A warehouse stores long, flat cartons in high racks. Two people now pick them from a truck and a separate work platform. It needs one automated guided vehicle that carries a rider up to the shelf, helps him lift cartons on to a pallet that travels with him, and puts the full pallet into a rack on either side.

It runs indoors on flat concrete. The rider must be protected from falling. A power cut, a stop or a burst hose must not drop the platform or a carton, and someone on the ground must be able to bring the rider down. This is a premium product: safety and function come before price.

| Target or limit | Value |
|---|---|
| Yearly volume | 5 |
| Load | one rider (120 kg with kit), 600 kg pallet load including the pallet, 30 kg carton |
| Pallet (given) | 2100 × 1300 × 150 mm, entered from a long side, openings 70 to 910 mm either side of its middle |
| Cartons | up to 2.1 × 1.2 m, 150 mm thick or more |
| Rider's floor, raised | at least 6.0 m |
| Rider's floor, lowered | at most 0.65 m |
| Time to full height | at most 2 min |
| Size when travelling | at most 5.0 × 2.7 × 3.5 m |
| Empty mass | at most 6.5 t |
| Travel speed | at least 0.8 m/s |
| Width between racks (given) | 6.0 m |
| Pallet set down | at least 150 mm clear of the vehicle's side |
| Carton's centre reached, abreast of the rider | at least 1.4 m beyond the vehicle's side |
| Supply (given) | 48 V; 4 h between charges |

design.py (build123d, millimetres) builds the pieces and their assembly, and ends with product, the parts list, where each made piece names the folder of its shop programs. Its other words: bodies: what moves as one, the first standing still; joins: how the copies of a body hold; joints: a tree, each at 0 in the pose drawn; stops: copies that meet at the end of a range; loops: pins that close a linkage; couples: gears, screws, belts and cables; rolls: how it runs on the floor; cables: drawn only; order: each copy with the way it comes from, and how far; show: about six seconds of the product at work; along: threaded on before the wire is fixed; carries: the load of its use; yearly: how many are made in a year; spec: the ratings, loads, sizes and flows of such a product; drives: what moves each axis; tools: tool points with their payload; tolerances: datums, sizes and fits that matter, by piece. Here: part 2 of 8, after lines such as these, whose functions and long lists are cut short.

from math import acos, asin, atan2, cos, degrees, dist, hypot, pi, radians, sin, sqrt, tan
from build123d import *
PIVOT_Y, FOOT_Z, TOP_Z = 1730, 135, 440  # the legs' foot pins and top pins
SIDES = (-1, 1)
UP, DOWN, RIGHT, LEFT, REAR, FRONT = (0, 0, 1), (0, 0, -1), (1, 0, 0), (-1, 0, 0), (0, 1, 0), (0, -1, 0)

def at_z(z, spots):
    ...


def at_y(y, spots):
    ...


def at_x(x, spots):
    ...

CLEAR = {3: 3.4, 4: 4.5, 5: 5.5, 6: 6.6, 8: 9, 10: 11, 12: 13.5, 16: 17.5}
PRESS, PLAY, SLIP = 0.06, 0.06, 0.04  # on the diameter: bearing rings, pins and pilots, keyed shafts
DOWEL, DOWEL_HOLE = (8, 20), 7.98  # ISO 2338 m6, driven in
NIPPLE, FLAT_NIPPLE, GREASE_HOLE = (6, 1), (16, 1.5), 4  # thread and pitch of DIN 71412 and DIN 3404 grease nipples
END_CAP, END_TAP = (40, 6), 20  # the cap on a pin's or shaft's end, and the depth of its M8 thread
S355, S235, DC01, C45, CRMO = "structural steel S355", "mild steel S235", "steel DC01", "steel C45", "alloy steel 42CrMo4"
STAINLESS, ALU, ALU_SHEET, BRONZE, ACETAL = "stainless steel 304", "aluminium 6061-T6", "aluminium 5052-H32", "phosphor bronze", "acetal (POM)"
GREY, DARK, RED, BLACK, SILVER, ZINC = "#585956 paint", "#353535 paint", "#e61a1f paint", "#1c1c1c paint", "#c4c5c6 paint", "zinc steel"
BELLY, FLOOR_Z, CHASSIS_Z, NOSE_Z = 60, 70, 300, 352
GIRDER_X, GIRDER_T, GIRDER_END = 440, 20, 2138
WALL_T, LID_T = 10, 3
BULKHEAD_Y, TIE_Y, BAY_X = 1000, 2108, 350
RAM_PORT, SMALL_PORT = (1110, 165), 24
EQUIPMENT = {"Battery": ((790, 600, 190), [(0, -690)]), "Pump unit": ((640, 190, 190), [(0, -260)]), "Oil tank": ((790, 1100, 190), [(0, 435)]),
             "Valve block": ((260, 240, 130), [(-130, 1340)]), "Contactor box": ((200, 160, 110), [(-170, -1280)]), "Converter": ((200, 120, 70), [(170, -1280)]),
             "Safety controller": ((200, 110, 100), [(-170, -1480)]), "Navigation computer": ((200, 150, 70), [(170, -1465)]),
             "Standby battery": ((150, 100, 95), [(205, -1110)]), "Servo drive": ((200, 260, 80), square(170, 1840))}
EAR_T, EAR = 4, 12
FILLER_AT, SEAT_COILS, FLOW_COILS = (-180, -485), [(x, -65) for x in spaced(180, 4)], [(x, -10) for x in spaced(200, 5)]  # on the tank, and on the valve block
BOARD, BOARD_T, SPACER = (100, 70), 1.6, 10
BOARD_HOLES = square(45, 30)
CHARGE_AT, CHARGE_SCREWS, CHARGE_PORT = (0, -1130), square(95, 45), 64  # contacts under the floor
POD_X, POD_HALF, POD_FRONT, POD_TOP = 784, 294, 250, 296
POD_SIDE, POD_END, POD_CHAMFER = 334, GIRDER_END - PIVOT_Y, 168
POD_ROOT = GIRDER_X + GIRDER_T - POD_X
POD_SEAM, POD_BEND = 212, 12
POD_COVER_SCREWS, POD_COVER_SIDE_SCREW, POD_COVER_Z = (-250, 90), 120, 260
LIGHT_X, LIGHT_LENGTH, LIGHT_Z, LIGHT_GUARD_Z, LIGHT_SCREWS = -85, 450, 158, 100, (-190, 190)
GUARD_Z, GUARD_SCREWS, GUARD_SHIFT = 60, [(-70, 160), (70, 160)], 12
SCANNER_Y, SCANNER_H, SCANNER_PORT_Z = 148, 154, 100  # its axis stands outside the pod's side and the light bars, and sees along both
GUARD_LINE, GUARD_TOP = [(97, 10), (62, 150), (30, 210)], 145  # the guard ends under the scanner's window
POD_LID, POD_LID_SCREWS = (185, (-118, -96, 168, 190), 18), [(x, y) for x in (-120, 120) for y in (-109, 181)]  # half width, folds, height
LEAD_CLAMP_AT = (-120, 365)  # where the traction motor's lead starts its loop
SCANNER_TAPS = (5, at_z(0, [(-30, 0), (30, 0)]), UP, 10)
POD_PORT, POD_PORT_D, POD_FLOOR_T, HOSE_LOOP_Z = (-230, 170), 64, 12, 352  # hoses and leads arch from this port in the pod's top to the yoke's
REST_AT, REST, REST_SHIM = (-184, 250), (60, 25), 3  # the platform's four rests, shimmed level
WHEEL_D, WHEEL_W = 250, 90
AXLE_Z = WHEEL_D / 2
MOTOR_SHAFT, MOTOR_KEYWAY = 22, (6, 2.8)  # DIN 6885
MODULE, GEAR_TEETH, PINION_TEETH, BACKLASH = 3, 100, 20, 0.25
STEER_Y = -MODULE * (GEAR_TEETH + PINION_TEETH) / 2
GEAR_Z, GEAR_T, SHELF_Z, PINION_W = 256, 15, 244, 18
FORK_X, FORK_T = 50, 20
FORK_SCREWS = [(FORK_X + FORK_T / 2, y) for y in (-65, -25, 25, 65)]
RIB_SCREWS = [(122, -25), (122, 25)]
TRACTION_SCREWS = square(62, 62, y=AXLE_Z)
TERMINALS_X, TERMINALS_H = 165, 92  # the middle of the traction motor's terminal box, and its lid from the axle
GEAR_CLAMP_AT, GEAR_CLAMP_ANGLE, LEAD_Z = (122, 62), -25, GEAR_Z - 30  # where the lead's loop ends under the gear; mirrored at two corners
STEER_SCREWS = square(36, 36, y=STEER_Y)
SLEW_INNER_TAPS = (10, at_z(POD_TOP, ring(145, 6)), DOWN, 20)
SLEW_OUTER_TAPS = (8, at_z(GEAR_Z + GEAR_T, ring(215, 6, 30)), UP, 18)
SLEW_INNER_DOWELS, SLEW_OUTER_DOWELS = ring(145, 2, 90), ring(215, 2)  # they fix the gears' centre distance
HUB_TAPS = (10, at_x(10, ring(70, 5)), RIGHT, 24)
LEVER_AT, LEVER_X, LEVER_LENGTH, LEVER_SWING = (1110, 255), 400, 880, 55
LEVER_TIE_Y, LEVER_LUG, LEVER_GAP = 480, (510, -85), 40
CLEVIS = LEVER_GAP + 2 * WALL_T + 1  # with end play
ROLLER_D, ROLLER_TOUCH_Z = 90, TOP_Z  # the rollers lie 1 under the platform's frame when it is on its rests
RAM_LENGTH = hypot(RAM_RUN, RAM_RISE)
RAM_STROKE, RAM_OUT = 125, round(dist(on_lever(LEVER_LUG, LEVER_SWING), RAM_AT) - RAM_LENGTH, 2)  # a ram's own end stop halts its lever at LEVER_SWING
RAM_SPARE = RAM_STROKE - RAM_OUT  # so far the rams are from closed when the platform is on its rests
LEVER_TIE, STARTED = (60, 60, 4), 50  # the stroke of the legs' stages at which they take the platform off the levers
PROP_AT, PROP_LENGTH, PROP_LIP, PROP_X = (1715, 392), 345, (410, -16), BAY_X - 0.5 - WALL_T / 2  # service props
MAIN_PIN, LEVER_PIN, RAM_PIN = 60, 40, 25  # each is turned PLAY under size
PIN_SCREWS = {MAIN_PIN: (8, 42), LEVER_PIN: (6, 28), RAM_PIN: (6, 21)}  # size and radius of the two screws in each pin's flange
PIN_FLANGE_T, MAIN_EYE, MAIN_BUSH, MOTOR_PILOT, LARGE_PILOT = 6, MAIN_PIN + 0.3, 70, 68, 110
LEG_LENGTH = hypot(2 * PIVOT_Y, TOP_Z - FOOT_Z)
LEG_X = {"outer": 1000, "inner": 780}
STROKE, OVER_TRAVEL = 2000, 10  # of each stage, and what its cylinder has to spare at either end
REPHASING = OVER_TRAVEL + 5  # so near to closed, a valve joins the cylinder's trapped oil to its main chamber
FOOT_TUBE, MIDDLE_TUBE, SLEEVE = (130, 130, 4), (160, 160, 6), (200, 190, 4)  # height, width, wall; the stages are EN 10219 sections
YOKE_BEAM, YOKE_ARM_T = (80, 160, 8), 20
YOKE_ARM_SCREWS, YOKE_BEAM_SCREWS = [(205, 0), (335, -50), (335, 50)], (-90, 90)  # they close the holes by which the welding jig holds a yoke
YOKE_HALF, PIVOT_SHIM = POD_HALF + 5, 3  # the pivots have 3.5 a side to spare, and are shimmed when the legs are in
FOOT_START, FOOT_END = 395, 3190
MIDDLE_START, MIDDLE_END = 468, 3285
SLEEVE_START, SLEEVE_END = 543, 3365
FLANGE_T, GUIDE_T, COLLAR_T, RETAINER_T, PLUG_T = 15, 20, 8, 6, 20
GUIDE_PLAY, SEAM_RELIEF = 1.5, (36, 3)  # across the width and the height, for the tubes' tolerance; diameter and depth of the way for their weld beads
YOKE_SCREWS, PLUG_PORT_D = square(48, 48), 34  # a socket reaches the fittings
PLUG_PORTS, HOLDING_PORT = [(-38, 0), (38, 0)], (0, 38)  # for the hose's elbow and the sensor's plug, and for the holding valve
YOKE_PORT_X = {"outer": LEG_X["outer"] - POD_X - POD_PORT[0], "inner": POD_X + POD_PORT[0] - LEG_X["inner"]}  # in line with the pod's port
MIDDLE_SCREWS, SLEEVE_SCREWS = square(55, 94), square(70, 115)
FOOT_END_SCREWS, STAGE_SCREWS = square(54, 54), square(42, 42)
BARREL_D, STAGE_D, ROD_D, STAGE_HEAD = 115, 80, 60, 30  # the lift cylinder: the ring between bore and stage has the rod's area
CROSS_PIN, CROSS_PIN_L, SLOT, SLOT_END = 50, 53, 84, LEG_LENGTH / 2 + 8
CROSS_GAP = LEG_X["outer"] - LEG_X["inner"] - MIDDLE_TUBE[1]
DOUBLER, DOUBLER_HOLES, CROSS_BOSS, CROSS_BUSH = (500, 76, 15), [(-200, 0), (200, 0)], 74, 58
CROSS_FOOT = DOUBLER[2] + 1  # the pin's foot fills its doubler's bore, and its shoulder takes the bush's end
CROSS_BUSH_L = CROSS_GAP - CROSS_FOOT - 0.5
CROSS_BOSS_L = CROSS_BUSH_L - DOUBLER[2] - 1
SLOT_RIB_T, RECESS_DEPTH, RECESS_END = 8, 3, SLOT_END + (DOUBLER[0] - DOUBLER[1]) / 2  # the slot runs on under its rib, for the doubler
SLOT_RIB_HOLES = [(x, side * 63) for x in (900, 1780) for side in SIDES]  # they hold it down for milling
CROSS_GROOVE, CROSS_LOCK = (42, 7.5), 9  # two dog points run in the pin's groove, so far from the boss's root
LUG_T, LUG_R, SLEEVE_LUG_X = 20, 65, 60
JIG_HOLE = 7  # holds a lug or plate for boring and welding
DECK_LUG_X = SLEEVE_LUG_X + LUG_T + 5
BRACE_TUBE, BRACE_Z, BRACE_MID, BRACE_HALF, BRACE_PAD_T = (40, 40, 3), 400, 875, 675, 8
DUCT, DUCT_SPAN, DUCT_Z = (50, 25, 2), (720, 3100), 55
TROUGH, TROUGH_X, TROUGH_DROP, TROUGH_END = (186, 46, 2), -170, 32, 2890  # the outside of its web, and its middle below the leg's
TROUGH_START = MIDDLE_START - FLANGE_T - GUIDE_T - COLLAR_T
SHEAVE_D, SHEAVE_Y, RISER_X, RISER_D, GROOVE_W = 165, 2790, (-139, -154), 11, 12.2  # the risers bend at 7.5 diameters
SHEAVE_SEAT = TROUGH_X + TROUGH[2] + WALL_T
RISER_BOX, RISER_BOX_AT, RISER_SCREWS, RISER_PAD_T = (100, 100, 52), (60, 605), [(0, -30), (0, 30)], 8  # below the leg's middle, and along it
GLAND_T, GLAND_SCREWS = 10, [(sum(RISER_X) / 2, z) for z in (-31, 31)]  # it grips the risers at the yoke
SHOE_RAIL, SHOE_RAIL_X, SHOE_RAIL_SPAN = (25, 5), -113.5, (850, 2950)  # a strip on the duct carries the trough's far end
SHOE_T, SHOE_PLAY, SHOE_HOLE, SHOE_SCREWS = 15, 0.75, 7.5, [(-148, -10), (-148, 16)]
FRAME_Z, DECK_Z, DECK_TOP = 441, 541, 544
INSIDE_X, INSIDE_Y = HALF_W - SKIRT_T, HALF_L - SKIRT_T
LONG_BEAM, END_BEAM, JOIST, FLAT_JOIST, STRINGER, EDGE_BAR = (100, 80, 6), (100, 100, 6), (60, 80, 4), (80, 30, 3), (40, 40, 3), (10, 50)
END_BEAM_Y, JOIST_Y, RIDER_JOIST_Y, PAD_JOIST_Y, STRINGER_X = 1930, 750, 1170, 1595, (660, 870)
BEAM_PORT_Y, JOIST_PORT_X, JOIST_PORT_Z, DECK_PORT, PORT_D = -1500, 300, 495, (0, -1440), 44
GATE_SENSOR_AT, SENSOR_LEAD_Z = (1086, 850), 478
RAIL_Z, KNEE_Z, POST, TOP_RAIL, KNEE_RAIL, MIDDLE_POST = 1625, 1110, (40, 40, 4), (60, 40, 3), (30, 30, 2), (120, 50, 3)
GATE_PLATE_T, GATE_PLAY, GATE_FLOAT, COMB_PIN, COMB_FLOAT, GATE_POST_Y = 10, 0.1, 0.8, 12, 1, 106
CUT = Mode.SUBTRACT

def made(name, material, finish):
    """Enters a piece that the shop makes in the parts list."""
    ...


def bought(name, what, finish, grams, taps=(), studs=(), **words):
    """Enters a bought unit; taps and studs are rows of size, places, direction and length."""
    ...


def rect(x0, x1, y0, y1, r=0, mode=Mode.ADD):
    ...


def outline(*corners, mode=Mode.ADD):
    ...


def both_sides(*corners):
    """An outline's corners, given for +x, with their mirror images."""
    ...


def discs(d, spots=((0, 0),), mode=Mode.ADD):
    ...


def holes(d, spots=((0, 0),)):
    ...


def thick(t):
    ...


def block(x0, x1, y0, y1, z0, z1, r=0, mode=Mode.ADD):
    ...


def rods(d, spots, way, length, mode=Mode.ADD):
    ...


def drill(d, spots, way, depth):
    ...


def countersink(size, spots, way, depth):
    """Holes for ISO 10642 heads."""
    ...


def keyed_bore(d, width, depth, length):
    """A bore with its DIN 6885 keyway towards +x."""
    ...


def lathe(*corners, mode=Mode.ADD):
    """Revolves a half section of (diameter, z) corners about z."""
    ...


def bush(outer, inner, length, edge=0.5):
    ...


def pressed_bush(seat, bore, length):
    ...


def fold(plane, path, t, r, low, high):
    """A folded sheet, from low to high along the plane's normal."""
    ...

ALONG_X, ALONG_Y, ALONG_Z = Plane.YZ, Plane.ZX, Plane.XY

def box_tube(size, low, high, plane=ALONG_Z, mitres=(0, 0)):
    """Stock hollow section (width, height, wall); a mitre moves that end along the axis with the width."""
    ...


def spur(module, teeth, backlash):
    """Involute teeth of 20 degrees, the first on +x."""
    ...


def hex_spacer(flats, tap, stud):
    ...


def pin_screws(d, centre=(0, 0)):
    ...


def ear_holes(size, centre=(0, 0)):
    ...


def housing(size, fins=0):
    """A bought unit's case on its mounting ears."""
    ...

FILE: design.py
@bought("Battery", "lithium iron phosphate battery 48 V 300 Ah with BMS protection and thermistors", "#2c4f86 paint", 190000)
def make_battery():
    with BuildPart() as unit:
        housing(EQUIPMENT["Battery"][0])
    return unit.part


@bought("Pump unit", "hydraulic pump unit 48 V 6 kW, up to 250 bar or 56 l/min, with 250 bar relief valve and controller", BLACK, 42000)
def make_pump_unit():
    w, l, h = size = EQUIPMENT["Pump unit"][0]
    with BuildPart() as unit:
        block(-w / 2 - 2 * EAR, w / 2 + 2 * EAR, -l / 2, l / 2, 0, EAR_T, 6)
        block(-260, 80, -50, 50, 0, 40)
        rods(h - 14, [(-w / 2 + 20, 0, h / 2 + 5)], RIGHT, 400)
        block(100, 280, -55, 55, EAR_T, 116, 12)
        drill(CLEAR[8] + 1, at_z(0, ear_holes(size)), UP, EAR_T)
    return unit.part


@bought("Oil tank", "hydraulic tank 157 l, filled with 140 l, with a flat strainer under an anti-vortex plate on its floor, return filter with dip pipe, and filler breather",
        "aluminium", 147000)
def make_oil_tank():  # the lift draws 64 l, which leaves 89 of oil over the floor and 46 over the suction line
    w, l, h = size = EQUIPMENT["Oil tank"][0]
    with BuildPart() as unit:
        block(-w / 2 - 2 * EAR, w / 2 + 2 * EAR, -l / 2, l / 2, 0, EAR_T, 6)
        block(-w / 2, w / 2, -l / 2, l / 2, 0, h, 8)
        rods(70, [(*FILLER_AT, h)], UP, 25)
        drill(CLEAR[8] + 1, at_z(0, ear_holes(size)), UP, EAR_T)
    return unit.part


@bought("Valve block", "hydraulic valve block G3/4 250 bar with five pressure-compensated two-way proportional flow valves 0.2 to 16 l/min, 24 V 1 A, with CAN amplifiers: "
        "one for each leg and one for the starters; four 24 V 0.8 A seat valves: lift, starters and two for lowering in series; two load pressure sensors; "
        "and a lever for lowering by cable, which switches the standby battery in", ZINC, 31000)
def make_valve_block():
    w, l, h = EQUIPMENT["Valve block"][0]
    with BuildPart() as unit:
        housing((w, l, h - 50))
        rods(36, at_z(h - 62, SEAT_COILS + FLOW_COILS), UP, 62)
    return unit.part


@bought("Standby battery", "sealed lead standby battery 24 V 5 Ah with charger and 15 A fuse, for emergency lowering", "grey plastic", 3900)
def make_standby_battery():
    with BuildPart() as unit:
        housing(EQUIPMENT["Standby battery"][0])
    return unit.part


@bought("Contactor box", "branch fuses, charging contactor and two safety contactors 48 V 300 A with 24 V auxiliary contacts", "grey plastic", 3500)
def make_contactor_box():
    with BuildPart() as unit:
        housing(EQUIPMENT["Contactor box"][0])
    return unit.part


@bought("Converter", "DC converter 48 V to 24 V 25 A", "aluminium", 1600)
def make_converter():
    with BuildPart() as unit:
        housing(EQUIPMENT["Converter"][0], 9)
    return unit.part


@bought("Safety controller", "safety controller 24 V with tilt sensor", "yellow plastic", 1100)
def make_safety_controller():
    with BuildPart() as unit:
        housing(EQUIPMENT["Safety controller"][0])
    return unit.part


@bought("Navigation computer", "fanless navigation computer 24 V 40 W", BLACK, 2000)
def make_navigation_computer():
    with BuildPart() as unit:
        housing(EQUIPMENT["Navigation computer"][0], 11)
    return unit.part


@bought("Servo drive", "two-axis servo drive 48 V 120 A with safe torque off and brake outputs", "aluminium", 3800)
def make_servo_drive():
    with BuildPart() as unit:
        housing(EQUIPMENT["Servo drive"][0], 9)
    return unit.part


@bought("Charging contacts", "two-pole charging contact plate 48 V 150 A", "black plastic", 1200)
def make_charging_contacts():
    with BuildPart() as plate:
        block(-110, 110, -60, 60, -10, 0, 8)
        for side in SIDES:
            block(side * 15, side * 75, -50, 50, -16, -10, 4)
        drill(CLEAR[8], at_z(0, CHARGE_SCREWS), DOWN, 10)
        drill(CHARGE_PORT + 6, [(0, 0, 0)], DOWN, 6)
    return plate.part


@made("Coil driver board", "FR4", "green plastic")
def make_coil_driver_board():
    with BuildPart() as board:
        with BuildSketch():
            Rectangle(*BOARD)
            holes(3.2, BOARD_HOLES)
        extrude(amount=BOARD_T)
    return board.part


SPACER_TAP, SPACER_STUD = (3, [(0, 0, SPACER)], DOWN, 7), (3, [(0, 0, 0)], DOWN, 5)


@bought("Board spacer", "hexagon spacer M3 x 10, male and female", "brass", 2, [SPACER_TAP], [SPACER_STUD])
def make_board_spacer():
    return hex_spacer(5.5, SPACER_TAP, SPACER_STUD)


# ---------------------------------------------------------------- Pods

CHAMFER_FRAME = Plane((POD_SIDE - POD_CHAMFER / 2 - GUARD_SHIFT, POD_END - POD_CHAMFER / 2 + GUARD_SHIFT, 0), x_dir=(1, -1, 0), z_dir=UP)


def pod_rim_line(out, start, end):
    """The pod's outer face, moved out by so much."""
    side, back, cut = POD_SIDE + out, POD_END + out, POD_CHAMFER + out * (2 - sqrt(2))
    return [(start, back), (side - cut, back), (side, back - cut), (side, end)]


@made("Pod wall", S235, GREY)
def make_pod_wall():
    x, y = POD_HALF - WALL_T / 2, WALL_T / 2 - POD_FRONT
    with BuildPart() as wall:
        fold(Plane.XY, [(-x, POD_FRONT), (-x, y), (x, y), (x, POD_FRONT)], WALL_T, POD_BEND, BELLY, POD_TOP)
        drill(MAIN_EYE, [(-POD_HALF, 0, FOOT_Z)], RIGHT, 2 * POD_HALF)
        drill(8, at_x(-POD_HALF, pin_screws(MAIN_PIN, (0, FOOT_Z))), RIGHT, 2 * POD_HALF)
    return wall.part


def pod_rim(hand):
    with BuildPart() as rim:
        fold(Plane.XY, pod_rim_line(-WALL_T / 2, POD_ROOT, -65), WALL_T, POD_BEND, BELLY, POD_TOP)
        with BuildSketch(Plane.YZ.offset(POD_HALF)):
            outline((-70, POD_SEAM - 40), (-5, POD_SEAM), (-5, POD_TOP), (-70, POD_TOP))
            outline((-70, BELLY), (-20, BELLY), (-70, BELLY + 40))
            discs(MAIN_EYE, [(0, FOOT_Z)])
            discs(6, [(POD_COVER_SIDE_SCREW, POD_COVER_Z)])
        extrude(amount=50, mode=CUT)
        drill(6, [(x, POD_END, POD_COVER_Z) for x in POD_COVER_SCREWS] + [(LIGHT_X + x, POD_END, z) for x in LIGHT_SCREWS for z in (LIGHT_Z, LIGHT_GUARD_Z)], FRONT, WALL_T)
        drill(20, [(LIGHT_X, POD_END, LIGHT_Z)], FRONT, WALL_T)
        drill(8, [CHAMFER_FRAME.from_local_coords(spot) for spot in at_y(0, GUARD_SCREWS)], -CHAMFER_FRAME.y_dir, WALL_T)
        drill(SMALL_PORT, [CHAMFER_FRAME.from_local_coords((0, 0, SCANNER_PORT_Z))], -CHAMFER_FRAME.y_dir, WALL_T)
        if hand < 0:
            mirror(about=Plane.YZ, mode=Mode.REPLACE)
    return rim.part


@made("Pod rim right", S235, GREY)
def make_pod_rim_right():
    return pod_rim(1)


@made("Pod rim left", S235, GREY)
def make_pod_rim_left():
    return pod_rim(-1)


@made("Pod top", S355, GREY)
def make_pod_top():
    with BuildPart() as top:
        with BuildSketch():
            outline(*pod_rim_line(-3, POD_ROOT, 85), (POD_ROOT, 85))
            rect(3 - POD_HALF, POD_HALF - 3, 3 - POD_FRONT, 150, 20)
            holes(CLEAR[10], [spot[:2] for spot in SLEW_INNER_TAPS[1]])
            holes(DOWEL_HOLE, SLEW_INNER_DOWELS)
            holes(POD_PORT_D, [POD_PORT])
            holes(CLEAR[6], [LEAD_CLAMP_AT])
            holes(5, POD_LID_SCREWS)
        thick(WALL_T)
    return top.part


@made("Pod lid", DC01, GREY)
def make_pod_lid():
    half, (front, rise, fall, back), h = POD_LID
    with BuildPart() as lid:
        fold(Plane.YZ, [(front, 1), (rise, 1), (rise, h - 1), (fall, h - 1), (fall, 1), (back, 1)], 2, 2, -half, half)
        drill(CLEAR[5], at_z(0, POD_LID_SCREWS), UP, 2)
    return lid.part


CLAMP_TAP = (6, [(0, 0, GEAR_Z)], DOWN, 14)


@bought("Lead clamp", "cable clamp 20 with M6 insert", "black plastic", 30, [CLAMP_TAP])
def make_lead_clamp():
    with BuildPart() as clamp:
        block(-12, 12, -18, 18, LEAD_Z - 18, GEAR_Z, 3)
        drill(20.5, [(-12, 0, LEAD_Z)], RIGHT, 24)
        drill(*CLAMP_TAP)
    return clamp.part


@made("Pod floor", S355, GREY)
def make_pod_floor():  # with the top it takes the flat leg's thrust to the girder
    root = POD_ROOT - GIRDER_T + 6
    with BuildPart() as floor:
        with BuildSketch():
            outline(*pod_rim_line(-3, root, -15), (root, -15))
            rect(3 - POD_HALF, POD_HALF - 3, 3 - POD_FRONT, 150, 20)
            holes(470)
            rect(-262, 262, -60, 120, 30, CUT)  # lets the traction motor in
        thick(POD_FLOOR_T)
    return floor.part


@made("Pod cover", DC01, GREY)
def make_pod_cover():
    half = POD_TOP + WALL_T - POD_COVER_Z
    with BuildPart() as cover:
        fold(Plane.XY, pod_rim_line(1, POD_ROOT + 2, -5), 2, POD_BEND + WALL_T, -half, half)
        drill(CLEAR[6] + 0.9, [(x, POD_END, 0) for x in POD_COVER_SCREWS], REAR, 2)
        drill(CLEAR[6] + 0.9, [(POD_SIDE, POD_COVER_SIDE_SCREW, 0)], RIGHT, 2)
    return cover.part


@made("Steering shelf", S355, GREY)
def make_steering_shelf():
    with BuildPart() as shelf:
        with BuildSketch():
            rect(-60, 60, WALL_T - POD_FRONT, STEER_Y + 50)
            holes(MOTOR_PILOT, [(0, STEER_Y)])
            holes(6, STEER_SCREWS)
        thick(WALL_T)
    return shelf.part


@made("Scanner bracket", STAINLESS, "stainless steel")
def make_scanner_bracket():
    _, (x1, y1), (x2, y2) = GUARD_LINE
    with BuildPart() as bracket:
        fold(Plane.YZ, [(2, 200), (2, GUARD_Z + 2), (y2 + 5, GUARD_Z + 2)], 4, 5, -102, 102)
        with BuildSketch():
            for side in SIDES:
                outline((side * 103, 16), (side * (x1 + 5), y1 + 2), (side * (x2 + 3), y2 + 6), (side * 103, y2 + 6))
            discs(CLEAR[5], [(x, SCANNER_Y) for x, _, _ in SCANNER_TAPS[1]])
        extrude(amount=GUARD_Z + 4, mode=CUT)
        drill(CLEAR[8], at_y(0, GUARD_SCREWS), REAR, 4)
        drill(SMALL_PORT + 8, [(0, 0, SCANNER_PORT_Z)], REAR, 4)
    return bracket.part


@made("Scanner guard", STAINLESS, "stainless steel")
def make_scanner_guard():
    with BuildPart() as guard:
        fold(Plane.XY, both_sides(*GUARD_LINE), 3, 4, GUARD_Z + 4, 190)
        for side in SIDES:
            (x0, y0), (x1, y1), _ = GUARD_LINE
            with BuildSketch(Plane((side * x0, y0, 0), x_dir=(side * (x1 - x0), y1 - y0, 0), z_dir=(y1 - y0, side * (x0 - x1), 0))) as wing:
                outline((10, 190), (40, GUARD_TOP), (260, GUARD_TOP), (260, 190))
            extrude(wing.sketch, amount=70, both=True, mode=CUT)
    return guard.part


@made("Scanner cap", DC01, DARK)
def make_scanner_cap():
    roof, nose = GUARD_Z + 4 + SCANNER_H + 5, SCANNER_Y + 54
    with BuildPart() as cap:
        fold(Plane.YZ, [(5.5, 145), (5.5, roof), (nose + 1, roof)], 3, 3, -84, 84)
        with BuildSketch(Plane.XY.offset(roof - 2)):
            rect(-85, 85, 16, nose + 2)
            outline(*both_sides((85, 16), (53, SCANNER_Y + 10)), mode=CUT)
            holes(108, [(0, SCANNER_Y)])
        extrude(amount=4, mode=CUT)
        drill(CLEAR[8], at_y(4, GUARD_SCREWS), REAR, 3)
    return cap.part


@bought("Safety scanner", "safety laser scanner 24 V 275 degrees", "black plastic", 900, [SCANNER_TAPS])
def make_safety_scanner():
    with BuildPart() as scanner:
        lathe((0, 0), (104, 0), (104, 84), (78, 88), (100, 132), (104, 134), (104, 146), (92, SCANNER_H), (0, SCANNER_H))
        drill(*SCANNER_TAPS)
    return scanner.part


@bought("Light bar", "LED signal light bar 24 V 5 W", "white plastic", 450)
def make_light_bar():
    with BuildPart() as bar:
        with BuildSketch(Plane.YZ):
            outline((0, -28), (18, -28), (30, -14), (30, 14), (18, 28), (0, 28))
        thick(LIGHT_LENGTH)
        drill(CLEAR[6], [(x, 0, 0) for x in LIGHT_SCREWS], REAR, 30)
        drill(11, [(x, 12, 0) for x in LIGHT_SCREWS], REAR, 30)
    return bar.part


@made("Light guard", STAINLESS, "stainless steel")
def make_light_guard():
    with BuildPart() as guard:
        fold(Plane.YZ, [(1.5, 126), (1.5, 56), (56, 56), (56, 80)], 3, 4, -LIGHT_LENGTH / 2, LIGHT_LENGTH / 2)
        with BuildSketch():
            for x0, x1 in ((-210, -140), (-128, 128), (140, 210)):
                rect(x0, x1, 18, 40, 4)
        extrude(amount=60, mode=CUT)
        drill(CLEAR[6], [(x, 0, LIGHT_GUARD_Z) for x in LIGHT_SCREWS], REAR, 3)
    return guard.part


REST_STUD, REST_POST_TOP = (12, [(0, 0, 0)], DOWN, 23), FRAME_Z - REST[1] - REST_SHIM


@made("Rest post", S355, GREY)
def make_rest_post():
    with BuildPart() as post:
        rods(REST[0], [(0, 0, REST_POST_TOP)], DOWN, REST_POST_TOP - POD_TOP - WALL_T)
        drill(REST_STUD[0], [(0, 0, REST_POST_TOP)], DOWN, 30)
    return post.part


@bought("Rest shim", "shim washers 13 x 60, packed to suit, 3 nominal", "steel", 63)
def make_rest_shim():
    with BuildPart() as shim:
        bush(REST[0], 13, REST_SHIM, 0.2)
    return shim.part


@bought("Deck rest", "polyurethane buffer 60 x 25, 90 Shore A, 6 kN/mm, for 25 kN, with M12 stud", "black rubber", 190, studs=[REST_STUD])
def make_deck_rest():  # it gives 1.3 under its share of the laden platform
    d, h = REST
    with BuildPart() as rest:
        lathe((0, 0), (d, 0), (d, h - 2), (d - 4, h), (0, h))
        rods(*REST_STUD)
    return rest.part


# ---------------------------------------------------------------- Wheel modules

SLEWING_RING = "sealed four-point slewing bearing 110 x 250 x 25 with a dowel hole and slot in each ring"
TRACTION = "traction servo gearmotor 48 V 2 kW, 220 N m out of its planetary gearbox 30:1, encoder, brake 8 N m"
STEERING = "steering servo gearmotor 48 V 500 W, 80 N m out of its planetary gearbox 24:1, absolute encoder, brake 5 N m"


def dowel_seats(spots, z):
    """A hole, and a slot that points at it: the distance between two dowels may stray."""
    hole, slot = spots
    with BuildSketch(Plane.XY.offset(z), mode=Mode.PRIVATE) as seats:
        discs(DOWEL[0] + SLIP, [hole])
        with Locations(slot):
            SlotCenterToCenter(2, DOWEL[0] + SLIP, rotation=degrees(atan2(slot[1], slot[0])))
    return seats.sketch


@bought("Slewing ring inner", SLEWING_RING, "steel", 2700, [SLEW_INNER_TAPS])
def make_slewing_ring_inner():
    with BuildPart() as race:
        lathe((110, POD_TOP - 22), (180, POD_TOP - 22), (180, POD_TOP), (110, POD_TOP))
        drill(*SLEW_INNER_TAPS)
        extrude(dowel_seats(SLEW_INNER_DOWELS, POD_TOP), amount=12, dir=DOWN, mode=CUT)
    return race.part


@bought("Slewing ring outer", SLEWING_RING, "steel", 4000, [SLEW_OUTER_TAPS])
def make_slewing_ring_outer():
    with BuildPart() as race:
        lathe((180.2, GEAR_Z + GEAR_T), (250, GEAR_Z + GEAR_T), (250, POD_TOP - 3), (180.2, POD_TOP - 3))
        drill(*SLEW_OUTER_TAPS)
        extrude(dowel_seats(SLEW_OUTER_DOWELS, GEAR_Z + GEAR_T), amount=12, dir=UP, mode=CUT)
    return race.part


@made("Steering gear", C45, "blackened steel")
def make_steering_gear():
    with BuildPart() as gear:
        extrude(spur(MODULE, GEAR_TEETH, BACKLASH), amount=GEAR_T, dir=UP)
        drill(80, [(0, 0, 0)], UP, GEAR_T)
        drill(CLEAR[8], [(x, y, 0) for x, y, _ in SLEW_OUTER_TAPS[1]], UP, GEAR_T)
        drill(DOWEL_HOLE, at_z(0, SLEW_OUTER_DOWELS), UP, GEAR_T)
        drill(CLEAR[6], [(GEAR_CLAMP_AT[0], side * GEAR_CLAMP_AT[1], 0) for side in SIDES], UP, GEAR_T)
        countersink(10, at_z(GEAR_T, FORK_SCREWS + RIB_SCREWS), DOWN, GEAR_T)
    return gear.part


@made("Steering pinion", C45, "blackened steel")
def make_steering_pinion():
    with BuildPart() as pinion:
        extrude(spur(MODULE, PINION_TEETH, BACKLASH), amount=PINION_W, dir=UP)
        keyed_bore(MOTOR_SHAFT, *MOTOR_KEYWAY, PINION_W)
    return pinion.part


@made("Wheel fork", S355, GREY)
def make_wheel_fork():
    with BuildPart() as fork:
        with BuildSketch():
            outline(*both_sides((70, 42), (85, 57), (85, GEAR_Z)))
            holes(LARGE_PILOT, [(0, AXLE_Z)])
            holes(10, TRACTION_SCREWS)
        thick(FORK_T)
        drill(10, [(y, GEAR_Z, 0) for _, y in FORK_SCREWS], FRONT, 26)
    return fork.part


@made("Fork rib", S355, GREY)
def make_fork_rib():
    root, screw = FORK_X + FORK_T, RIB_SCREWS[0][0]
    with BuildPart() as rib:
        with BuildSketch():
            outline((root, 202), (root + 25, 202), (screw + 14, 224), (screw + 14, GEAR_Z), (root, GEAR_Z))
        thick(FORK_T)
        drill(10, [(screw, GEAR_Z, 0)], FRONT, 26)
    return rib.part


@bought("Traction motor", TRACTION, BLACK, 19000)
def make_traction_motor():
    face = FORK_X + FORK_T
    with BuildPart() as case:
        with BuildSketch(Plane.YZ.offset(face)):
            RectangleRounded(150, 150, 12)
            holes(CLEAR[10], [(y, z - AXLE_Z) for y, z in TRACTION_SCREWS])
        extrude(amount=12)
        rods(LARGE_PILOT - PLAY, [(face, 0, 0)], LEFT, 24)
        rods(140, [(face, 0, 0)], RIGHT, 150)
        rods(110, [(face, 0, 0)], RIGHT, 180)
        block(TERMINALS_X - 35, TERMINALS_X + 35, -35, 35, 60, TERMINALS_H, 6)
        drill(60.2, [(40, 0, 0)], RIGHT, 60)
    return case.part


@bought("Traction hub", TRACTION, "steel", 3000, [HUB_TAPS])
def make_traction_hub():
    with BuildPart() as hub:
        rods(100, [(10, 0, 0)], RIGHT, 35.8)
        rods(60, [(10, 0, 0)], RIGHT, 88)
        rods(40 - PLAY, [(10, 0, 0)], LEFT, 8)
        drill(*HUB_TAPS)
    return hub.part


@bought("Wheel", "drive wheel 250 x 90, polyurethane tyre on cast iron, 2500 kg", "#c8742c plastic", 11000)
def make_wheel():
    half = WHEEL_W / 2
    with BuildPart() as wheel:
        lathe((40, -5), (180, -5), (190, -half), (WHEEL_D - 10, -half), (WHEEL_D, 5 - half), (WHEEL_D, half - 5), (WHEEL_D - 10, half), (190, half), (180, 10), (40, 10))
        drill(CLEAR[10], at_z(-5, [spot[1:] for spot in HUB_TAPS[1]]), UP, 15)
    return wheel.part


@bought("Steering motor", STEERING, BLACK, 4800)
def make_steering_motor():
    with BuildPart() as case:
        block(-45, 45, -45, 45, -10, 0, 6)
        lathe((0, -180), (64, -180), (64, -160), (76, -160), (76, 0), (MOTOR_PILOT - PLAY, 0), (MOTOR_PILOT - PLAY, 4), (0, 4))
        drill(CLEAR[6], [(x, y - STEER_Y, 0) for x, y in STEER_SCREWS], DOWN, 10)
        drill(25.2, [(0, 0, 4)], DOWN, 30)
    return case.part


def end_tap(z, way=DOWN):
    return 8, [(0, 0, z)], way, END_TAP


def motor_shaft(shoulder, end):
    """A gearmotor's output with its key."""
    d = MOTOR_SHAFT - SLIP
    with BuildPart() as shaft:
        lathe((0, -25.9), (25, -25.9), (25, shoulder), (d, shoulder), (d, end - 0.5), (d - 1, end), (0, end))
        block(0, d / 2 + 2.5, -2.98, 2.98, shoulder + 1, end - 1)
        drill(*end_tap(end))
    return shaft.part


@bought("Steering shaft", STEERING, "steel", 250, [end_tap(10 + PINION_W)])
def make_steering_shaft():
    return motor_shaft(11, 10 + PINION_W)


# ---------------------------------------------------------------- Pins and starter levers

def flange_pin(d, length, bushes=(), nipple=NIPPLE):
    """A pin that two screws keep; a grease way leads from its tip to each of the bushes, so far from its flange."""
    size, radius = PIN_SCREWS[d]
    with BuildPart() as pin:
        flange = 2 * (radius + size)
        lathe((0, -PIN_FLANGE_T), (flange - 2, -PIN_FLANGE_T), (flange, 1 - PIN_FLANGE_T), (flange, 0), (d - PLAY, 0), (d - PLAY, length - 2), (d - 3, length), (0, length))
        drill(CLEAR[size], at_z(0, pin_screws(d)), DOWN, PIN_FLANGE_T)
        if bushes:
            drill(nipple[0], [(0, 0, length)], DOWN, 10)
            drill(nipple[0] - nipple[1], [(0, 0, length)], DOWN, length - min(bushes) + GREASE_HOLE)
            drill(GREASE_HOLE, [(0, -d, z) for z in bushes], REAR, 2 * d)
    return pin.part

def headed_pin(d, length):
    with BuildPart() as pin:
        lathe((0, -5), (END_CAP[0] - 2, -5), (END_CAP[0], -4), (END_CAP[0], 0), (d - PLAY, 0), (d - PLAY, length - 1), (d - 2, length), (0, length))
        drill(*end_tap(length))
    return pin.part


@made("End cap", S355, ZINC)
def make_end_cap():
    d, t = END_CAP
    with BuildPart() as cap:
        with BuildSketch():
            discs(d)
        extrude(amount=t)
        countersink(8, [(0, 0, t)], DOWN, t)
    return cap.part


@made("Clevis pin", CRMO, ZINC)
def make_clevis_pin():
    return headed_pin(RAM_PIN, CLEVIS)


@made("Lever pin", CRMO, ZINC)
def make_lever_pin():
    return flange_pin(LEVER_PIN, GIRDER_X + GIRDER_T - BAY_X, [LEVER_X - BAY_X + 6])


@made("Ram pin", CRMO, ZINC)
def make_ram_pin():
    return flange_pin(RAM_PIN, GIRDER_X + GIRDER_T - BAY_X)


@made("Lever cheek", S355, RED)
def make_lever_cheek():
    y, z = LEVER_LUG
    with BuildPart() as cheek:
        with BuildSketch():
            outline((0, -40), (y - 75, -40), (y - 30, z - 12), (y + 30, z - 12), (y + 75, -40), (LEVER_LENGTH, -32), (LEVER_LENGTH, 32), (LEVER_LENGTH - 70, 40), (0, 40))
            discs(90)
            discs(66, [LEVER_LUG, (LEVER_LENGTH, 0)])
            holes(60.4)
            holes(RAM_PIN, [LEVER_LUG, (LEVER_LENGTH, 0)])
        thick(WALL_T)
    return cheek.part


@made("Lever spine", S355, RED)
def make_lever_spine():
    with BuildPart() as strip:
        with BuildSketch():
            rect(-LEVER_GAP / 2, LEVER_GAP / 2, 50, LEVER_LENGTH - 70)
        thick(8)
    return strip.part


@made("Lever tie", S355, RED)
def make_lever_tie():
    half = LEVER_X - LEVER_GAP / 2 - WALL_T
    with BuildPart() as tube:
        box_tube(LEVER_TIE, -half, half, ALONG_X)
    return tube.part


@made("Lever boss", S355, RED)
def make_lever_boss():
    with BuildPart() as boss:
        bush(60, 46, 76, 1)
    return boss.part


@made("Lever bush", BRONZE, "bronze")
def make_lever_bush():
    with BuildPart() as sleeve:
        pressed_bush(46, LEVER_PIN, 79)
    return sleeve.part


@bought("Lever roller", "yoke track roller 25 x 90 x 39", "steel", 1700)
def make_lever_roller():
    with BuildPart() as roller:
        bush(ROLLER_D, RAM_PIN, LEVER_GAP - 1, 2)
    return roller.part


@made("Prop arm", S355, RED)
def make_prop_arm():  # stowed, its lip lies on the nose lid; swung up, it hangs by the lip on the lever's tie, which settles on its end
    (tip, lip), low = PROP_LIP, NOSE_Z + LID_T - PROP_AT[1]
    with BuildPart() as arm:
        with BuildSketch():
            outline((0, -30), (tip - 130, -30), (tip - 100, low), (tip, low), (tip, lip - 8), (tip - 8, lip), (PROP_LENGTH, lip), (PROP_LENGTH, 38), (0, 30))
            discs(60)
            holes(RAM_PIN)
            holes(PIN_SCREWS[RAM_PIN][0], pin_screws(RAM_PIN))
        thick(WALL_T)
    return arm.part


@made("Prop tie", S235, RED)
def make_prop_tie():
    with BuildPart() as tube:
        box_tube(KNEE_RAIL, WALL_T / 2 - PROP_X, PROP_X - WALL_T / 2, ALONG_X)
    return tube.part


@made("Prop pin", CRMO, ZINC)
def make_prop_pin():
    return flange_pin(RAM_PIN, 2 * WALL_T + 3)


RAM = (f"hydraulic cylinder 63 bore x {RAM_STROKE} stroke, {RAM_LENGTH - RAM_SPARE:.1f} between pins when closed, 250 bar, single-acting, "
       "with cushioned end stop, hose-burst valve and maintenance-free bearings in both eyes")


@bought("Ram barrel", RAM, BLACK, 6500)
def make_ram_barrel():
    with BuildPart() as barrel:
        rods(73, [(0, 30, 0)], REAR, 300)
        rods(50, [(-39.5, 0, 0)], RIGHT, 79)
        block(-25, 25, 0, 32, -22, 22)
        drill(RAM_PIN, [(-40, 0, 0)], RIGHT, 80)
        drill(36.2, [(0, 330, 0)], FRONT, 250 + RAM_SPARE)
    return barrel.part


@bought("Ram rod", RAM, "chrome", 3000)
def make_ram_rod():
    with BuildPart() as rod:
        rods(36, [(0, 80, 0)], REAR, RAM_LENGTH - 95)
        rods(54, [(-19.5, RAM_LENGTH, 0)], RIGHT, 39)
        drill(RAM_PIN, [(-20, RAM_LENGTH, 0)], RIGHT, 40)
    return rod.part


# ---------------------------------------------------------------- Legs

def leg_section(size, grow=0, mode=Mode.ADD):
    """A stage's outside, grown by so much across."""
    RectangleRounded(size[1] + grow, size[0] + grow, max(2 * size[2] + grow / 2, 3), mode=mode)


def mouth(size, screws, d, inside, grow, slotted=False):
    """A frame round the stage that comes out of this one."""
    RectangleRounded(size[1] + 30, 2 * screws[-1][1] + 26, 14)
    leg_section(inside, grow, CUT)
    holes(d, screws)
    if slotted:
        rect(0, size[1], -SLOT / 2, SLOT / 2, mode=CUT)


def piston_guide(size):
    """Runs inside a stage, and passes a weld bead on any of its sides."""
    (d, depth), w, h = SEAM_RELIEF, size[1] - 2 * size[2] - GUIDE_PLAY, size[0] - 2 * size[2] - GUIDE_PLAY
    RectangleRounded(w, h, 12)
    holes(d, [(side * (w / 2 + d / 2 - depth), 0) for side in SIDES] + [(0, side * (h / 2 + d / 2 - depth)) for side in SIDES])


FOOT_PINS = {"Long foot pin": WALL_T - POD_HALF - POD_ROOT + GIRDER_T, "Short foot pin": WALL_T - POD_HALF + POD_SIDE + 2}
FOOT_BUSH_AT, TOP_PIN_LENGTH = WALL_T - POD_HALF + YOKE_HALF + YOKE_ARM_T / 2, 2 * DECK_LUG_X + LUG_T + 2


@made("Long foot pin", CRMO, ZINC)
def make_long_foot_pin():
    return flange_pin(MAIN_PIN, FOOT_PINS["Long foot pin"], [FOOT_BUSH_AT])


@made("Short foot pin", CRMO, ZINC)
def make_short_foot_pin():
    return flange_pin(MAIN_PIN, FOOT_PINS["Short foot pin"], [FOOT_BUSH_AT])


@made("Top pin", CRMO, ZINC)
def make_top_pin():
    return flange_pin(MAIN_PIN, TOP_PIN_LENGTH, [DECK_LUG_X + LUG_T / 2 + side * SLEEVE_LUG_X for side in SIDES], FLAT_NIPPLE)


@bought("Pivot shim", "shim rings DIN 988 60 x 75, packed to suit, 3 nominal", "steel", 37)
def make_pivot_shim():
    with BuildPart() as shim:
        bush(75, MAIN_PIN + 0.2, PIVOT_SHIM, 0.2)
    return shim.part


@made("Main bush", BRONZE, "bronze")
def make_main_bush():
    with BuildPart() as sleeve:
        pressed_bush(MAIN_BUSH, MAIN_PIN, LUG_T + 3)
    return sleeve.part


@made("Yoke arm", S355, RED)
def make_yoke_arm():
    half = YOKE_BEAM[1] / 2
    with BuildPart() as arm:
        with BuildSketch():
            outline((0, -LUG_R), (200, -half), (FOOT_START, -half), (FOOT_START, half), (200, half), (0, LUG_R))
            discs(2 * LUG_R)
            holes(MAIN_BUSH)
            holes(JIG_HOLE, [(80, -40), (80, 40)])
            holes(8, YOKE_ARM_SCREWS)
        thick(YOKE_ARM_T)
    return arm.part


def yoke_beam(pair):
    middle, (depth, height, wall) = abs(LEG_X[pair] - POD_X), YOKE_BEAM
    with BuildPart() as beam:
        box_tube(YOKE_BEAM, middle - YOKE_HALF, middle + YOKE_HALF, ALONG_X)
        face = depth / 2
        drill(CLEAR[12], at_y(face, YOKE_SCREWS), FRONT, wall)
        drill(22, at_y(-face, YOKE_SCREWS), REAR, wall)  # for the key
        drill(26, [(0, face, 0)], FRONT, wall)
        drill(PLUG_PORT_D, at_y(face, [*PLUG_PORTS, HOLDING_PORT]), FRONT, depth)
        drill(PORT_D, [(YOKE_PORT_X[pair], 0, height / 2)], DOWN, height)  # the lower one drains
        drill(6, [(middle + x, 0, height / 2) for x in YOKE_BEAM_SCREWS], DOWN, height)
        if pair == "inner":
            drill(PORT_D, [(sum(RISER_X) / 2, face, 0)], FRONT, wall)
            drill(6, at_y(face, GLAND_SCREWS), FRONT, wall)
    return beam.part


@made("Outer yoke beam", S355, RED)
def make_outer_yoke_beam():
    return yoke_beam("outer")


@made("Inner yoke beam", S355, RED)
def make_inner_yoke_beam():
    return yoke_beam("inner")


@bought("Riser gland", "split flange gland with strain relief for two cables of 11", "black plastic", 45)
def make_riser_gland():
    middle = sum(RISER_X) / 2
    with BuildPart() as gland:
        with BuildSketch():
            rect(middle - 26, middle + 26, -38, 38, 8)
            holes(RISER_D, [(x, 0) for x in RISER_X])
            holes(CLEAR[6], GLAND_SCREWS)
        thick(GLAND_T)
    return gland.part


@made("Foot tube", S355, ZINC)
def make_foot_tube():
    with BuildPart() as tube:
        box_tube(FOOT_TUBE, FOOT_START + PLUG_T, FOOT_END, ALONG_Y)
    return tube.part


@made("Foot plug", S355, ZINC)
def make_foot_plug():
    with BuildPart() as plug:
        with BuildSketch():
            leg_section(FOOT_TUBE)
            holes(12, YOKE_SCREWS)
            holes(CLEAR[16])
            holes(PLUG_PORT_D - 2, [*PLUG_PORTS, HOLDING_PORT])
        thick(PLUG_T)
    return plug.part


@made("Foot end plate", S355, ZINC)
def make_foot_end_plate():
    with BuildPart() as plate:
        with BuildSketch():
            RectangleRounded(FOOT_TUBE[1] + 8, FOOT_TUBE[0] + 8, 12)
            holes(BARREL_D + 1)
            holes(8, FOOT_END_SCREWS)
        thick(FLANGE_T)
    return plate.part


@made("Foot end guide", ACETAL, "black plastic")
def make_foot_end_guide():
    with BuildPart() as guide:
        with BuildSketch():
            piston_guide(MIDDLE_TUBE)
            holes(BARREL_D + 2)
            holes(CLEAR[8], FOOT_END_SCREWS)
        thick(GUIDE_T)
    return guide.part


@made("Foot end retainer", S355, ZINC)
def make_foot_end_retainer():
    with BuildPart() as plate:
        with BuildSketch():
            RectangleRounded(FOOT_TUBE[1] + 8, FOOT_TUBE[0] + 8, 12)
            holes(BARREL_D + 2)
            holes(CLEAR[8], FOOT_END_SCREWS)
        thick(RETAINER_T)
    return plate.part


@made("Middle tube", S355, ZINC)
def make_middle_tube():
    with BuildPart() as tube:
        box_tube(MIDDLE_TUBE, MIDDLE_START, MIDDLE_END, ALONG_Y)
    return tube.part


@made("Middle flange", S355, ZINC)
def make_middle_flange():
    with BuildPart() as flange:
        with BuildSketch():
            mouth(MIDDLE_TUBE, MIDDLE_SCREWS, 8, MIDDLE_TUBE, -7)
        thick(FLANGE_T)
    return flange.part


@made("Middle guide", ACETAL, "black plastic")
def make_middle_guide():
    with BuildPart() as guide:
        with BuildSketch():
            mouth(MIDDLE_TUBE, MIDDLE_SCREWS, CLEAR[8], FOOT_TUBE, GUIDE_PLAY)
        thick(GUIDE_T)
    return guide.part


@made("Middle collar", S355, ZINC)
def make_middle_collar():
    with BuildPart() as collar:
        with BuildSketch():
            mouth(MIDDLE_TUBE, MIDDLE_SCREWS, CLEAR[8], FOOT_TUBE, 6)
        thick(COLLAR_T)
    return collar.part


@made("Middle end plate", S355, ZINC)
def make_middle_end_plate():
    with BuildPart() as plate:
        with BuildSketch():
            leg_section(MIDDLE_TUBE)
            holes(ROD_D + 6)
            holes(CLEAR[8], STAGE_SCREWS)
        thick(FLANGE_T)
    return plate.part


@made("Middle end guide", ACETAL, "black plastic")
def make_middle_end_guide():
    with BuildPart() as guide:
        with BuildSketch():
            piston_guide(SLEEVE)
            holes(ROD_D + 6)
            holes(CLEAR[8], STAGE_SCREWS)
        thick(GUIDE_T)
    return guide.part


@made("Middle end retainer", S355, ZINC)
def make_middle_end_retainer():
    with BuildPart() as plate:
        with BuildSketch():
            leg_section(MIDDLE_TUBE)
            holes(ROD_D + 6)
            holes(CLEAR[8], STAGE_SCREWS)
        thick(RETAINER_T)
    return plate.part


@made("Cross doubler", S355, ZINC)
def make_cross_doubler():  # spreads the pin's load along the stage's wall
    with BuildPart() as plate:
        with BuildSketch():
            SlotOverall(*DOUBLER[:2])
            holes(CROSS_BUSH)
            holes(JIG_HOLE, DOUBLER_HOLES)
        thick(DOUBLER[2])
    return plate.part


GROOVE_Z = [CROSS_GAP - DOUBLER[2] - CROSS_LOCK + side * CROSS_GROOVE[1] / 2 for side in SIDES]


@made("Cross pin", S355, ZINC)
def make_cross_pin():  # its foot is welded right through, from both faces of the doubler
    d, length, foot, t = CROSS_PIN - PLAY, CROSS_PIN_L, CROSS_BUSH - PLAY, CROSS_FOOT
    with BuildPart() as pin:
        lathe((16, 0), (foot - 2, 0), (foot, 1), (foot, t - 1), (foot - 2, t), (d, t), (d, length - 1), (d - 2, length), (16, length))
        lathe(*[(width, z) for z, widths in zip(GROOVE_Z, ((CROSS_GROOVE[0], foot), (foot, CROSS_GROOVE[0]))) for width in widths], mode=CUT)
    return pin.part


def cross_holes(z, lock, grease):
    """For the two set screws and the nipple."""
    drill(lock, [(-CROSS_BOSS, 0, z)], RIGHT, 2 * CROSS_BOSS)
    drill(grease, [(0, 0, z)], REAR, CROSS_BOSS)


@made("Cross boss", S355, ZINC)
def make_cross_boss():
    with BuildPart() as boss:
        bush(CROSS_BOSS, CROSS_BUSH, CROSS_BOSS_L, 1)
        cross_holes(CROSS_LOCK - CROSS_BOSS_L / 2, 10, NIPPLE[0])
    return boss.part


@made("Cross bush", BRONZE, "bronze")
def make_cross_bush():
    with BuildPart() as sleeve:
        pressed_bush(CROSS_BUSH, CROSS_PIN, CROSS_BUSH_L)
        cross_holes(DOUBLER[2] + CROSS_LOCK - CROSS_BUSH_L / 2, CLEAR[10], CLEAR[6])
    return sleeve.part


@bought("Cross lock", "dog-point set screw ISO 4028 M10x16, thread lock", "blackened steel", 7, studs=[(10, [(0, 0, 0)], DOWN, 11)])
def make_cross_lock():
    with BuildPart() as screw:
        lathe((0, -16), (7, -16), (7, -11), (10, -10), (10, -0.8), (8.4, 0), (0, 0))
        with BuildSketch():
            RegularPolygon(2.5, 6, major_radius=False)
        extrude(amount=-5, mode=CUT)
    return screw.part


def sleeve_half(slotted):
    h, w, t = SLEEVE
    with BuildPart() as half:
        fold(ALONG_Y, [(t / 2 - h / 2, 0), (t / 2 - h / 2, w / 2 - t / 2), (h / 2 - t / 2, w / 2 - t / 2), (h / 2 - t / 2, 0)], t, 8, SLEEVE_START, SLEEVE_END)
        if slotted:
            with BuildSketch(Plane.YZ):
                SlotCenterToCenter(2 * RECESS_END, SLOT)
            extrude(amount=w, mode=CUT)
        else:
            drill(50, [(0, 2650, 0)], RIGHT, w)  # for a look at the guides
    return half.part


@made("Sleeve slotted half", S355, RED)
def make_sleeve_slotted_half():
    return sleeve_half(True)


@made("Sleeve plain half", S355, RED)
def make_sleeve_plain_half():
    return sleeve_half(False)


@made("Slot rib", S355, RED)
def make_slot_rib():
    with BuildPart() as rib:
        with BuildSketch():
            outline((SLEEVE_START + 8, -80), (1810, -80), (1850, -40), (1850, 40), (1810, 80), (SLEEVE_START + 8, 80))
            SlotCenterPoint((SLOT_END, 0), (RECESS_END, 0), SLOT + 12)
            SlotCenterToCenter(2 * SLOT_END, SLOT + 8, mode=CUT)
            holes(JIG_HOLE, SLOT_RIB_HOLES)
        thick(SLOT_RIB_T)
        with BuildSketch(Plane.XY.offset(-SLOT_RIB_T / 2)):
            SlotCenterToCenter(2 * RECESS_END, SLOT)
        extrude(amount=RECESS_DEPTH, mode=CUT)
    return rib.part


@made("Sleeve flange", S355, SILVER)
def make_sleeve_flange():
    with BuildPart() as flange:
        with BuildSketch():
            mouth(SLEEVE, SLEEVE_SCREWS, 8, SLEEVE, -7, True)
        thick(FLANGE_T)
    return flange.part


@made("Sleeve guide", ACETAL, "black plastic")
def make_sleeve_guide():
    with BuildPart() as guide:
        with BuildSketch():
            mouth(SLEEVE, SLEEVE_SCREWS, CLEAR[8], MIDDLE_TUBE, GUIDE_PLAY, True)
        thick(GUIDE_T)
    return guide.part


@made("Sleeve collar", S355, ZINC)
def make_sleeve_collar():
    with BuildPart() as collar:
        with BuildSketch():
            mouth(SLEEVE, SLEEVE_SCREWS, CLEAR[8], MIDDLE_TUBE, 6, True)
        thick(COLLAR_T)
    return collar.part


@made("Sleeve end plate", S355, RED)
def make_sleeve_end_plate():
    with BuildPart() as plate:
        with BuildSketch():
            RectangleRounded(SLEEVE[1], SLEEVE[0], 12)
            holes(CLEAR[16])
        thick(PLUG_T)
    return plate.part


@made("Sleeve lug", S355, RED)
def make_sleeve_lug():
    root = SLEEVE_END + PLUG_T - LEG_LENGTH
    with BuildPart() as lug:
        with BuildSketch():
            outline((root, -85), (0, -LUG_R), (0, LUG_R), (root, 85))
            discs(2 * LUG_R)
            holes(MAIN_BUSH)
            holes(JIG_HOLE, [(-62, -50), (-62, 50)])
        thick(LUG_T)
    return lug.part


def brace_run(pair):
    return LEG_X[pair] - SLEEVE[1] / 2 - BRACE_PAD_T


def brace(pair):
    with BuildPart() as tube:
        box_tube(BRACE_TUBE, 32, hypot(brace_run(pair), BRACE_HALF), mitres=(0, degrees(atan2(BRACE_HALF, brace_run(pair)))))
    return tube.part


@made("Outer brace", S355, RED)
def make_outer_brace():
    return brace("outer")


@made("Inner brace", S355, RED)
def make_inner_brace():
    return brace("inner")


@made("Brace hub", S355, RED)
def make_brace_hub():
    with BuildPart() as hub:
        with BuildSketch():
            RectangleRounded(220, 200, 50)
        thick(4)
    return hub.part


@made("Brace pad", S355, RED)
def make_brace_pad():
    with BuildPart() as pad:
        with BuildSketch():
            RectangleRounded(150, 70, 10)
        thick(BRACE_PAD_T)
    return pad.part


@made("Cable duct", S235, GREY)
def make_cable_duct():
    with BuildPart() as duct:
        box_tube(DUCT, *DUCT_SPAN, ALONG_Y)
    return duct.part


@bought("Duct bush", "rubber end bushing for a 50 x 25 duct", "black rubber", 9, material="EPDM rubber")
def make_duct_bush():
    frame = lambda inset: (inset - DUCT[1] / 2, DUCT[1] / 2 - inset, inset - DUCT[0] / 2, DUCT[0] / 2 - inset)
    with BuildPart() as sleeve:
        block(*frame(0), 0, 3, 4)
        block(*frame(DUCT[2] - 0.2), -10, 0, 2.2)
        block(*frame(5), -10, 3, 6, CUT)
    return sleeve.part


@made("Riser trough", S235, GREY)
def make_riser_trough():
    h, w, t = TROUGH
    with BuildPart() as trough:
        fold(ALONG_Y, both_sides((h / 2 - t / 2, w), (h / 2 - t / 2, t / 2)), t, 2 * t, TROUGH_START, TROUGH_END)
        drill(16, [(0, SHEAVE_Y, 0)], RIGHT, t)
    return trough.part


@made("Trough foot", S235, GREY)
def make_trough_foot():  # two of the collar's screws hold it
    (x, z), gap, web = MIDDLE_SCREWS[-1], FOOT_TUBE[0] / 2 + 6, TROUGH_X + TROUGH[2]
    top, bottom = (side * TROUGH[0] / 2 - TROUGH_DROP for side in (1, -1))
    with BuildPart() as foot:
        with BuildSketch():
            outline((13 - x, z + 13), (-125, z + 13), (web - 10, top + 8), (web - 10, bottom), (-120, bottom), (-90, -z - 13), (13 - x, -z - 13),
                    (13 - x, -gap), (-gap, -gap), (-gap, gap), (13 - x, gap))
            rect(web, -120, -18, top - 5, 6, CUT)
            holes(CLEAR[8], [(-x, -z), (-x, z)])
        thick(COLLAR_T)
    return foot.part


@made("Trough end", S235, GREY)
def make_trough_end():
    with BuildPart() as plate:
        with BuildSketch():
            rect(TROUGH_X, TROUGH_X + 40, -TROUGH[0] / 2 - TROUGH_DROP, TROUGH[0] / 2 - TROUGH_DROP, 6)
            holes(6, SHOE_SCREWS)
        thick(COLLAR_T)
    return plate.part


SHOE_RAIL_FOOT = DUCT[0] / 2 - DUCT_Z


@made("Shoe rail", S235, GREY)
def make_shoe_rail():
    with BuildPart() as strip:
        with BuildSketch():
            rect(*SHOE_RAIL_SPAN, -SHOE_RAIL[0] / 2, SHOE_RAIL[0] / 2)
        thick(SHOE_RAIL[1])
    return strip.part


@made("Trough shoe", ACETAL, "black plastic")
def make_trough_shoe():  # it straddles the rail
    half, low = SHOE_RAIL[1] / 2 + SHOE_PLAY, SHOE_RAIL_FOOT + 7
    with BuildPart() as shoe:
        with BuildSketch():
            rect(TROUGH_X + 8, SHOE_RAIL_X + half + 9, low, 28, 3)
            rect(SHOE_RAIL_X - half, SHOE_RAIL_X + half, low - 5, SHOE_RAIL_FOOT + SHOE_RAIL[0] + 3, 2, CUT)
            holes(SHOE_HOLE, SHOE_SCREWS)  # it is set on the rail before its screws are tightened
        thick(SHOE_T)
    return shoe.part


WIDE_WASHER = (18, 6.4, 1.6)


@bought("Shoe washer", "wide washer ISO 7093 M6", ZINC, 3, material=S235)
def make_shoe_washer():
    outside, bore, t = WIDE_WASHER
    with BuildPart() as washer:
        lathe((bore, 0), (outside, 0), (outside, t), (bore, t))
    return washer.part


@made("Sheave pad", S235, GREY)
def make_sheave_pad():
    with BuildPart() as pad:
        with BuildSketch():
            discs(44)
            holes(10)
        thick(WALL_T)
    return pad.part


@bought("Riser sheave", "two-groove cable sheave 165 pitch for cables of 11, polyamide, on a sealed bearing of 12 bore", "black plastic", 620)
def make_riser_sheave():
    rim, bore, lanes = SHEAVE_D + 12, COMB_PIN + PLAY, [x - SHEAVE_SEAT for x in RISER_X]
    low, high, floor = min(lanes) - GROOVE_W / 2 - 2.5, max(lanes) + GROOVE_W / 2 + 2.5, (SHEAVE_D - RISER_D) / 2
    with BuildPart() as sheave:
        lathe((bore, 0.5), (20, 0.5), (20, 2), (62, 2), (62, low), (rim, low), (rim, high), (30, high), (30, 15.5), (bore, 15.5))
        with BuildSketch(Plane.XZ) as grooves:
            with Locations(*[(floor + GROOVE_W, z) for z in lanes]):
                SlotOverall(2 * GROOVE_W, GROOVE_W)
        revolve(grooves.sketch, Axis.Z, mode=CUT)
    return sheave.part


@made("Riser pad", S355, RED)
def make_riser_pad():
    with BuildPart() as pad:
        with BuildSketch():
            RectangleRounded(60, RISER_BOX[1], 6)
            holes(6, RISER_SCREWS)
        thick(RISER_PAD_T)
    return pad.part


@bought("Riser box", "terminal box 48 V 125 A with four strain-relief glands", "black plastic", 350)
def make_riser_box():
    w, l, h = RISER_BOX
    with BuildPart() as box:
        block(-w / 2, w / 2, -l / 2, l / 2, 0, h, 5)
        drill(CLEAR[6], at_z(0, RISER_SCREWS), UP, h)
        drill(11, at_z(13, RISER_SCREWS), UP, h)
    return box.part


LIFT_CYLINDER = (f"two-stage synchronous telescopic hydraulic cylinder 100 bore, 2 x {STROKE + 2 * OVER_TRAVEL} stroke, 250 bar, single-acting, "
                 f"with a rephasing valve that is open only in the last {REPHASING} of closing, hose-burst valve, position sensor and a cavity for a holding valve in its base")
BARREL_START = FOOT_START + PLUG_T
BARREL_TAP, HOLDING_TAP = (16, [(0, BARREL_START, 0)], REAR, 28), (22, at_y(BARREL_START, [HOLDING_PORT]), REAR, 26)
STAGE_TAPS = (8, at_y(MIDDLE_END, STAGE_SCREWS), FRONT, 18)
ROD_TAP = (16, [(0, SLEEVE_END, 0)], FRONT, 28)
STAGE_START, ROD_START = BARREL_START + 50, BARREL_START + 80


@bought("Lift barrel", LIFT_CYLINDER, BLACK, 52000, [BARREL_TAP, HOLDING_TAP])
def make_lift_barrel():
    length = MIDDLE_END - STAGE_HEAD - OVER_TRAVEL - 5 - BARREL_START
    with BuildPart() as barrel:
        rods(BARREL_D, [(0, BARREL_START, 0)], REAR, length)
        drill(STAGE_D + 0.2, [(0, STAGE_START - OVER_TRAVEL, 0)], REAR, length)
        for tap in (BARREL_TAP, HOLDING_TAP):
            drill(*tap)
    return barrel.part


@bought("Lift stage", LIFT_CYLINDER, "chrome", 28000, [STAGE_TAPS])
def make_lift_stage():
    with BuildPart() as stage:
        rods(STAGE_D, [(0, STAGE_START, 0)], REAR, MIDDLE_END - STAGE_START)
        block(-54, 54, MIDDLE_END - STAGE_HEAD, MIDDLE_END, -54, 54)
        drill(ROD_D + 0.2, [(0, ROD_START - OVER_TRAVEL, 0)], REAR, MIDDLE_END)
        drill(*STAGE_TAPS)
    return stage.part


@bought("Lift rod", LIFT_CYLINDER, "chrome", 20000, [ROD_TAP])
def make_lift_rod():
    with BuildPart() as rod:
        rods(ROD_D, [(0, ROD_START, 0)], REAR, SLEEVE_END - ROD_START)
        drill(*ROD_TAP)
    return rod.part


HOLDING_STUD, HOLDING_COIL = (22, [(0, 0, 0)], DOWN, 20), (30, 72)


@bought("Holding valve", "cartridge seat valve M22x1.5, 250 bar 20 l/min, normally closed and leak-tight both ways, with 24 V 0.8 A coil", BLACK, 330, studs=[HOLDING_STUD])
def make_holding_valve():  # it locks the oil in its own cylinder
    d, length = HOLDING_COIL
    with BuildPart() as valve:
        with BuildSketch():
            RegularPolygon(12, 6, major_radius=False)
        extrude(amount=PLUG_T + 10)
        rods(d, [(0, 0, length)], DOWN, length - PLUG_T - 10)
        rods(*HOLDING_STUD)
    return valve.part


# ---------------------------------------------------------------- Platform

@made("Long beam", S355, GREY)
def make_long_beam():
    with BuildPart() as beam:
        box_tube(LONG_BEAM, -END_BEAM_Y, END_BEAM_Y, ALONG_Y)
        drill(PORT_D, [(-50, y, 0) for y in (BEAM_PORT_Y, GATE_SENSOR_AT[1])], RIGHT, 100)
    return beam.part


@made("End beam", S355, GREY)
def make_end_beam():
    with BuildPart() as beam:
        box_tube(END_BEAM, -INSIDE_X, INSIDE_X, ALONG_X)
    return beam.part


@made("Inner joist", S355, GREY)
def make_inner_joist():
    half = LEVER_X - LONG_BEAM[1] / 2
    with BuildPart() as joist:
        box_tube(JOIST, -half, half, ALONG_X)
        drill(PORT_D, [(side * JOIST_PORT_X, -50, JOIST_PORT_Z - DECK_Z + JOIST[1] / 2) for side in SIDES], REAR, 100)
    return joist.part


def outrigger(size):
    with BuildPart() as joist:
        box_tube(size, LEVER_X + LONG_BEAM[1] / 2, INSIDE_X - EDGE_BAR[0], ALONG_X)
    return joist.part
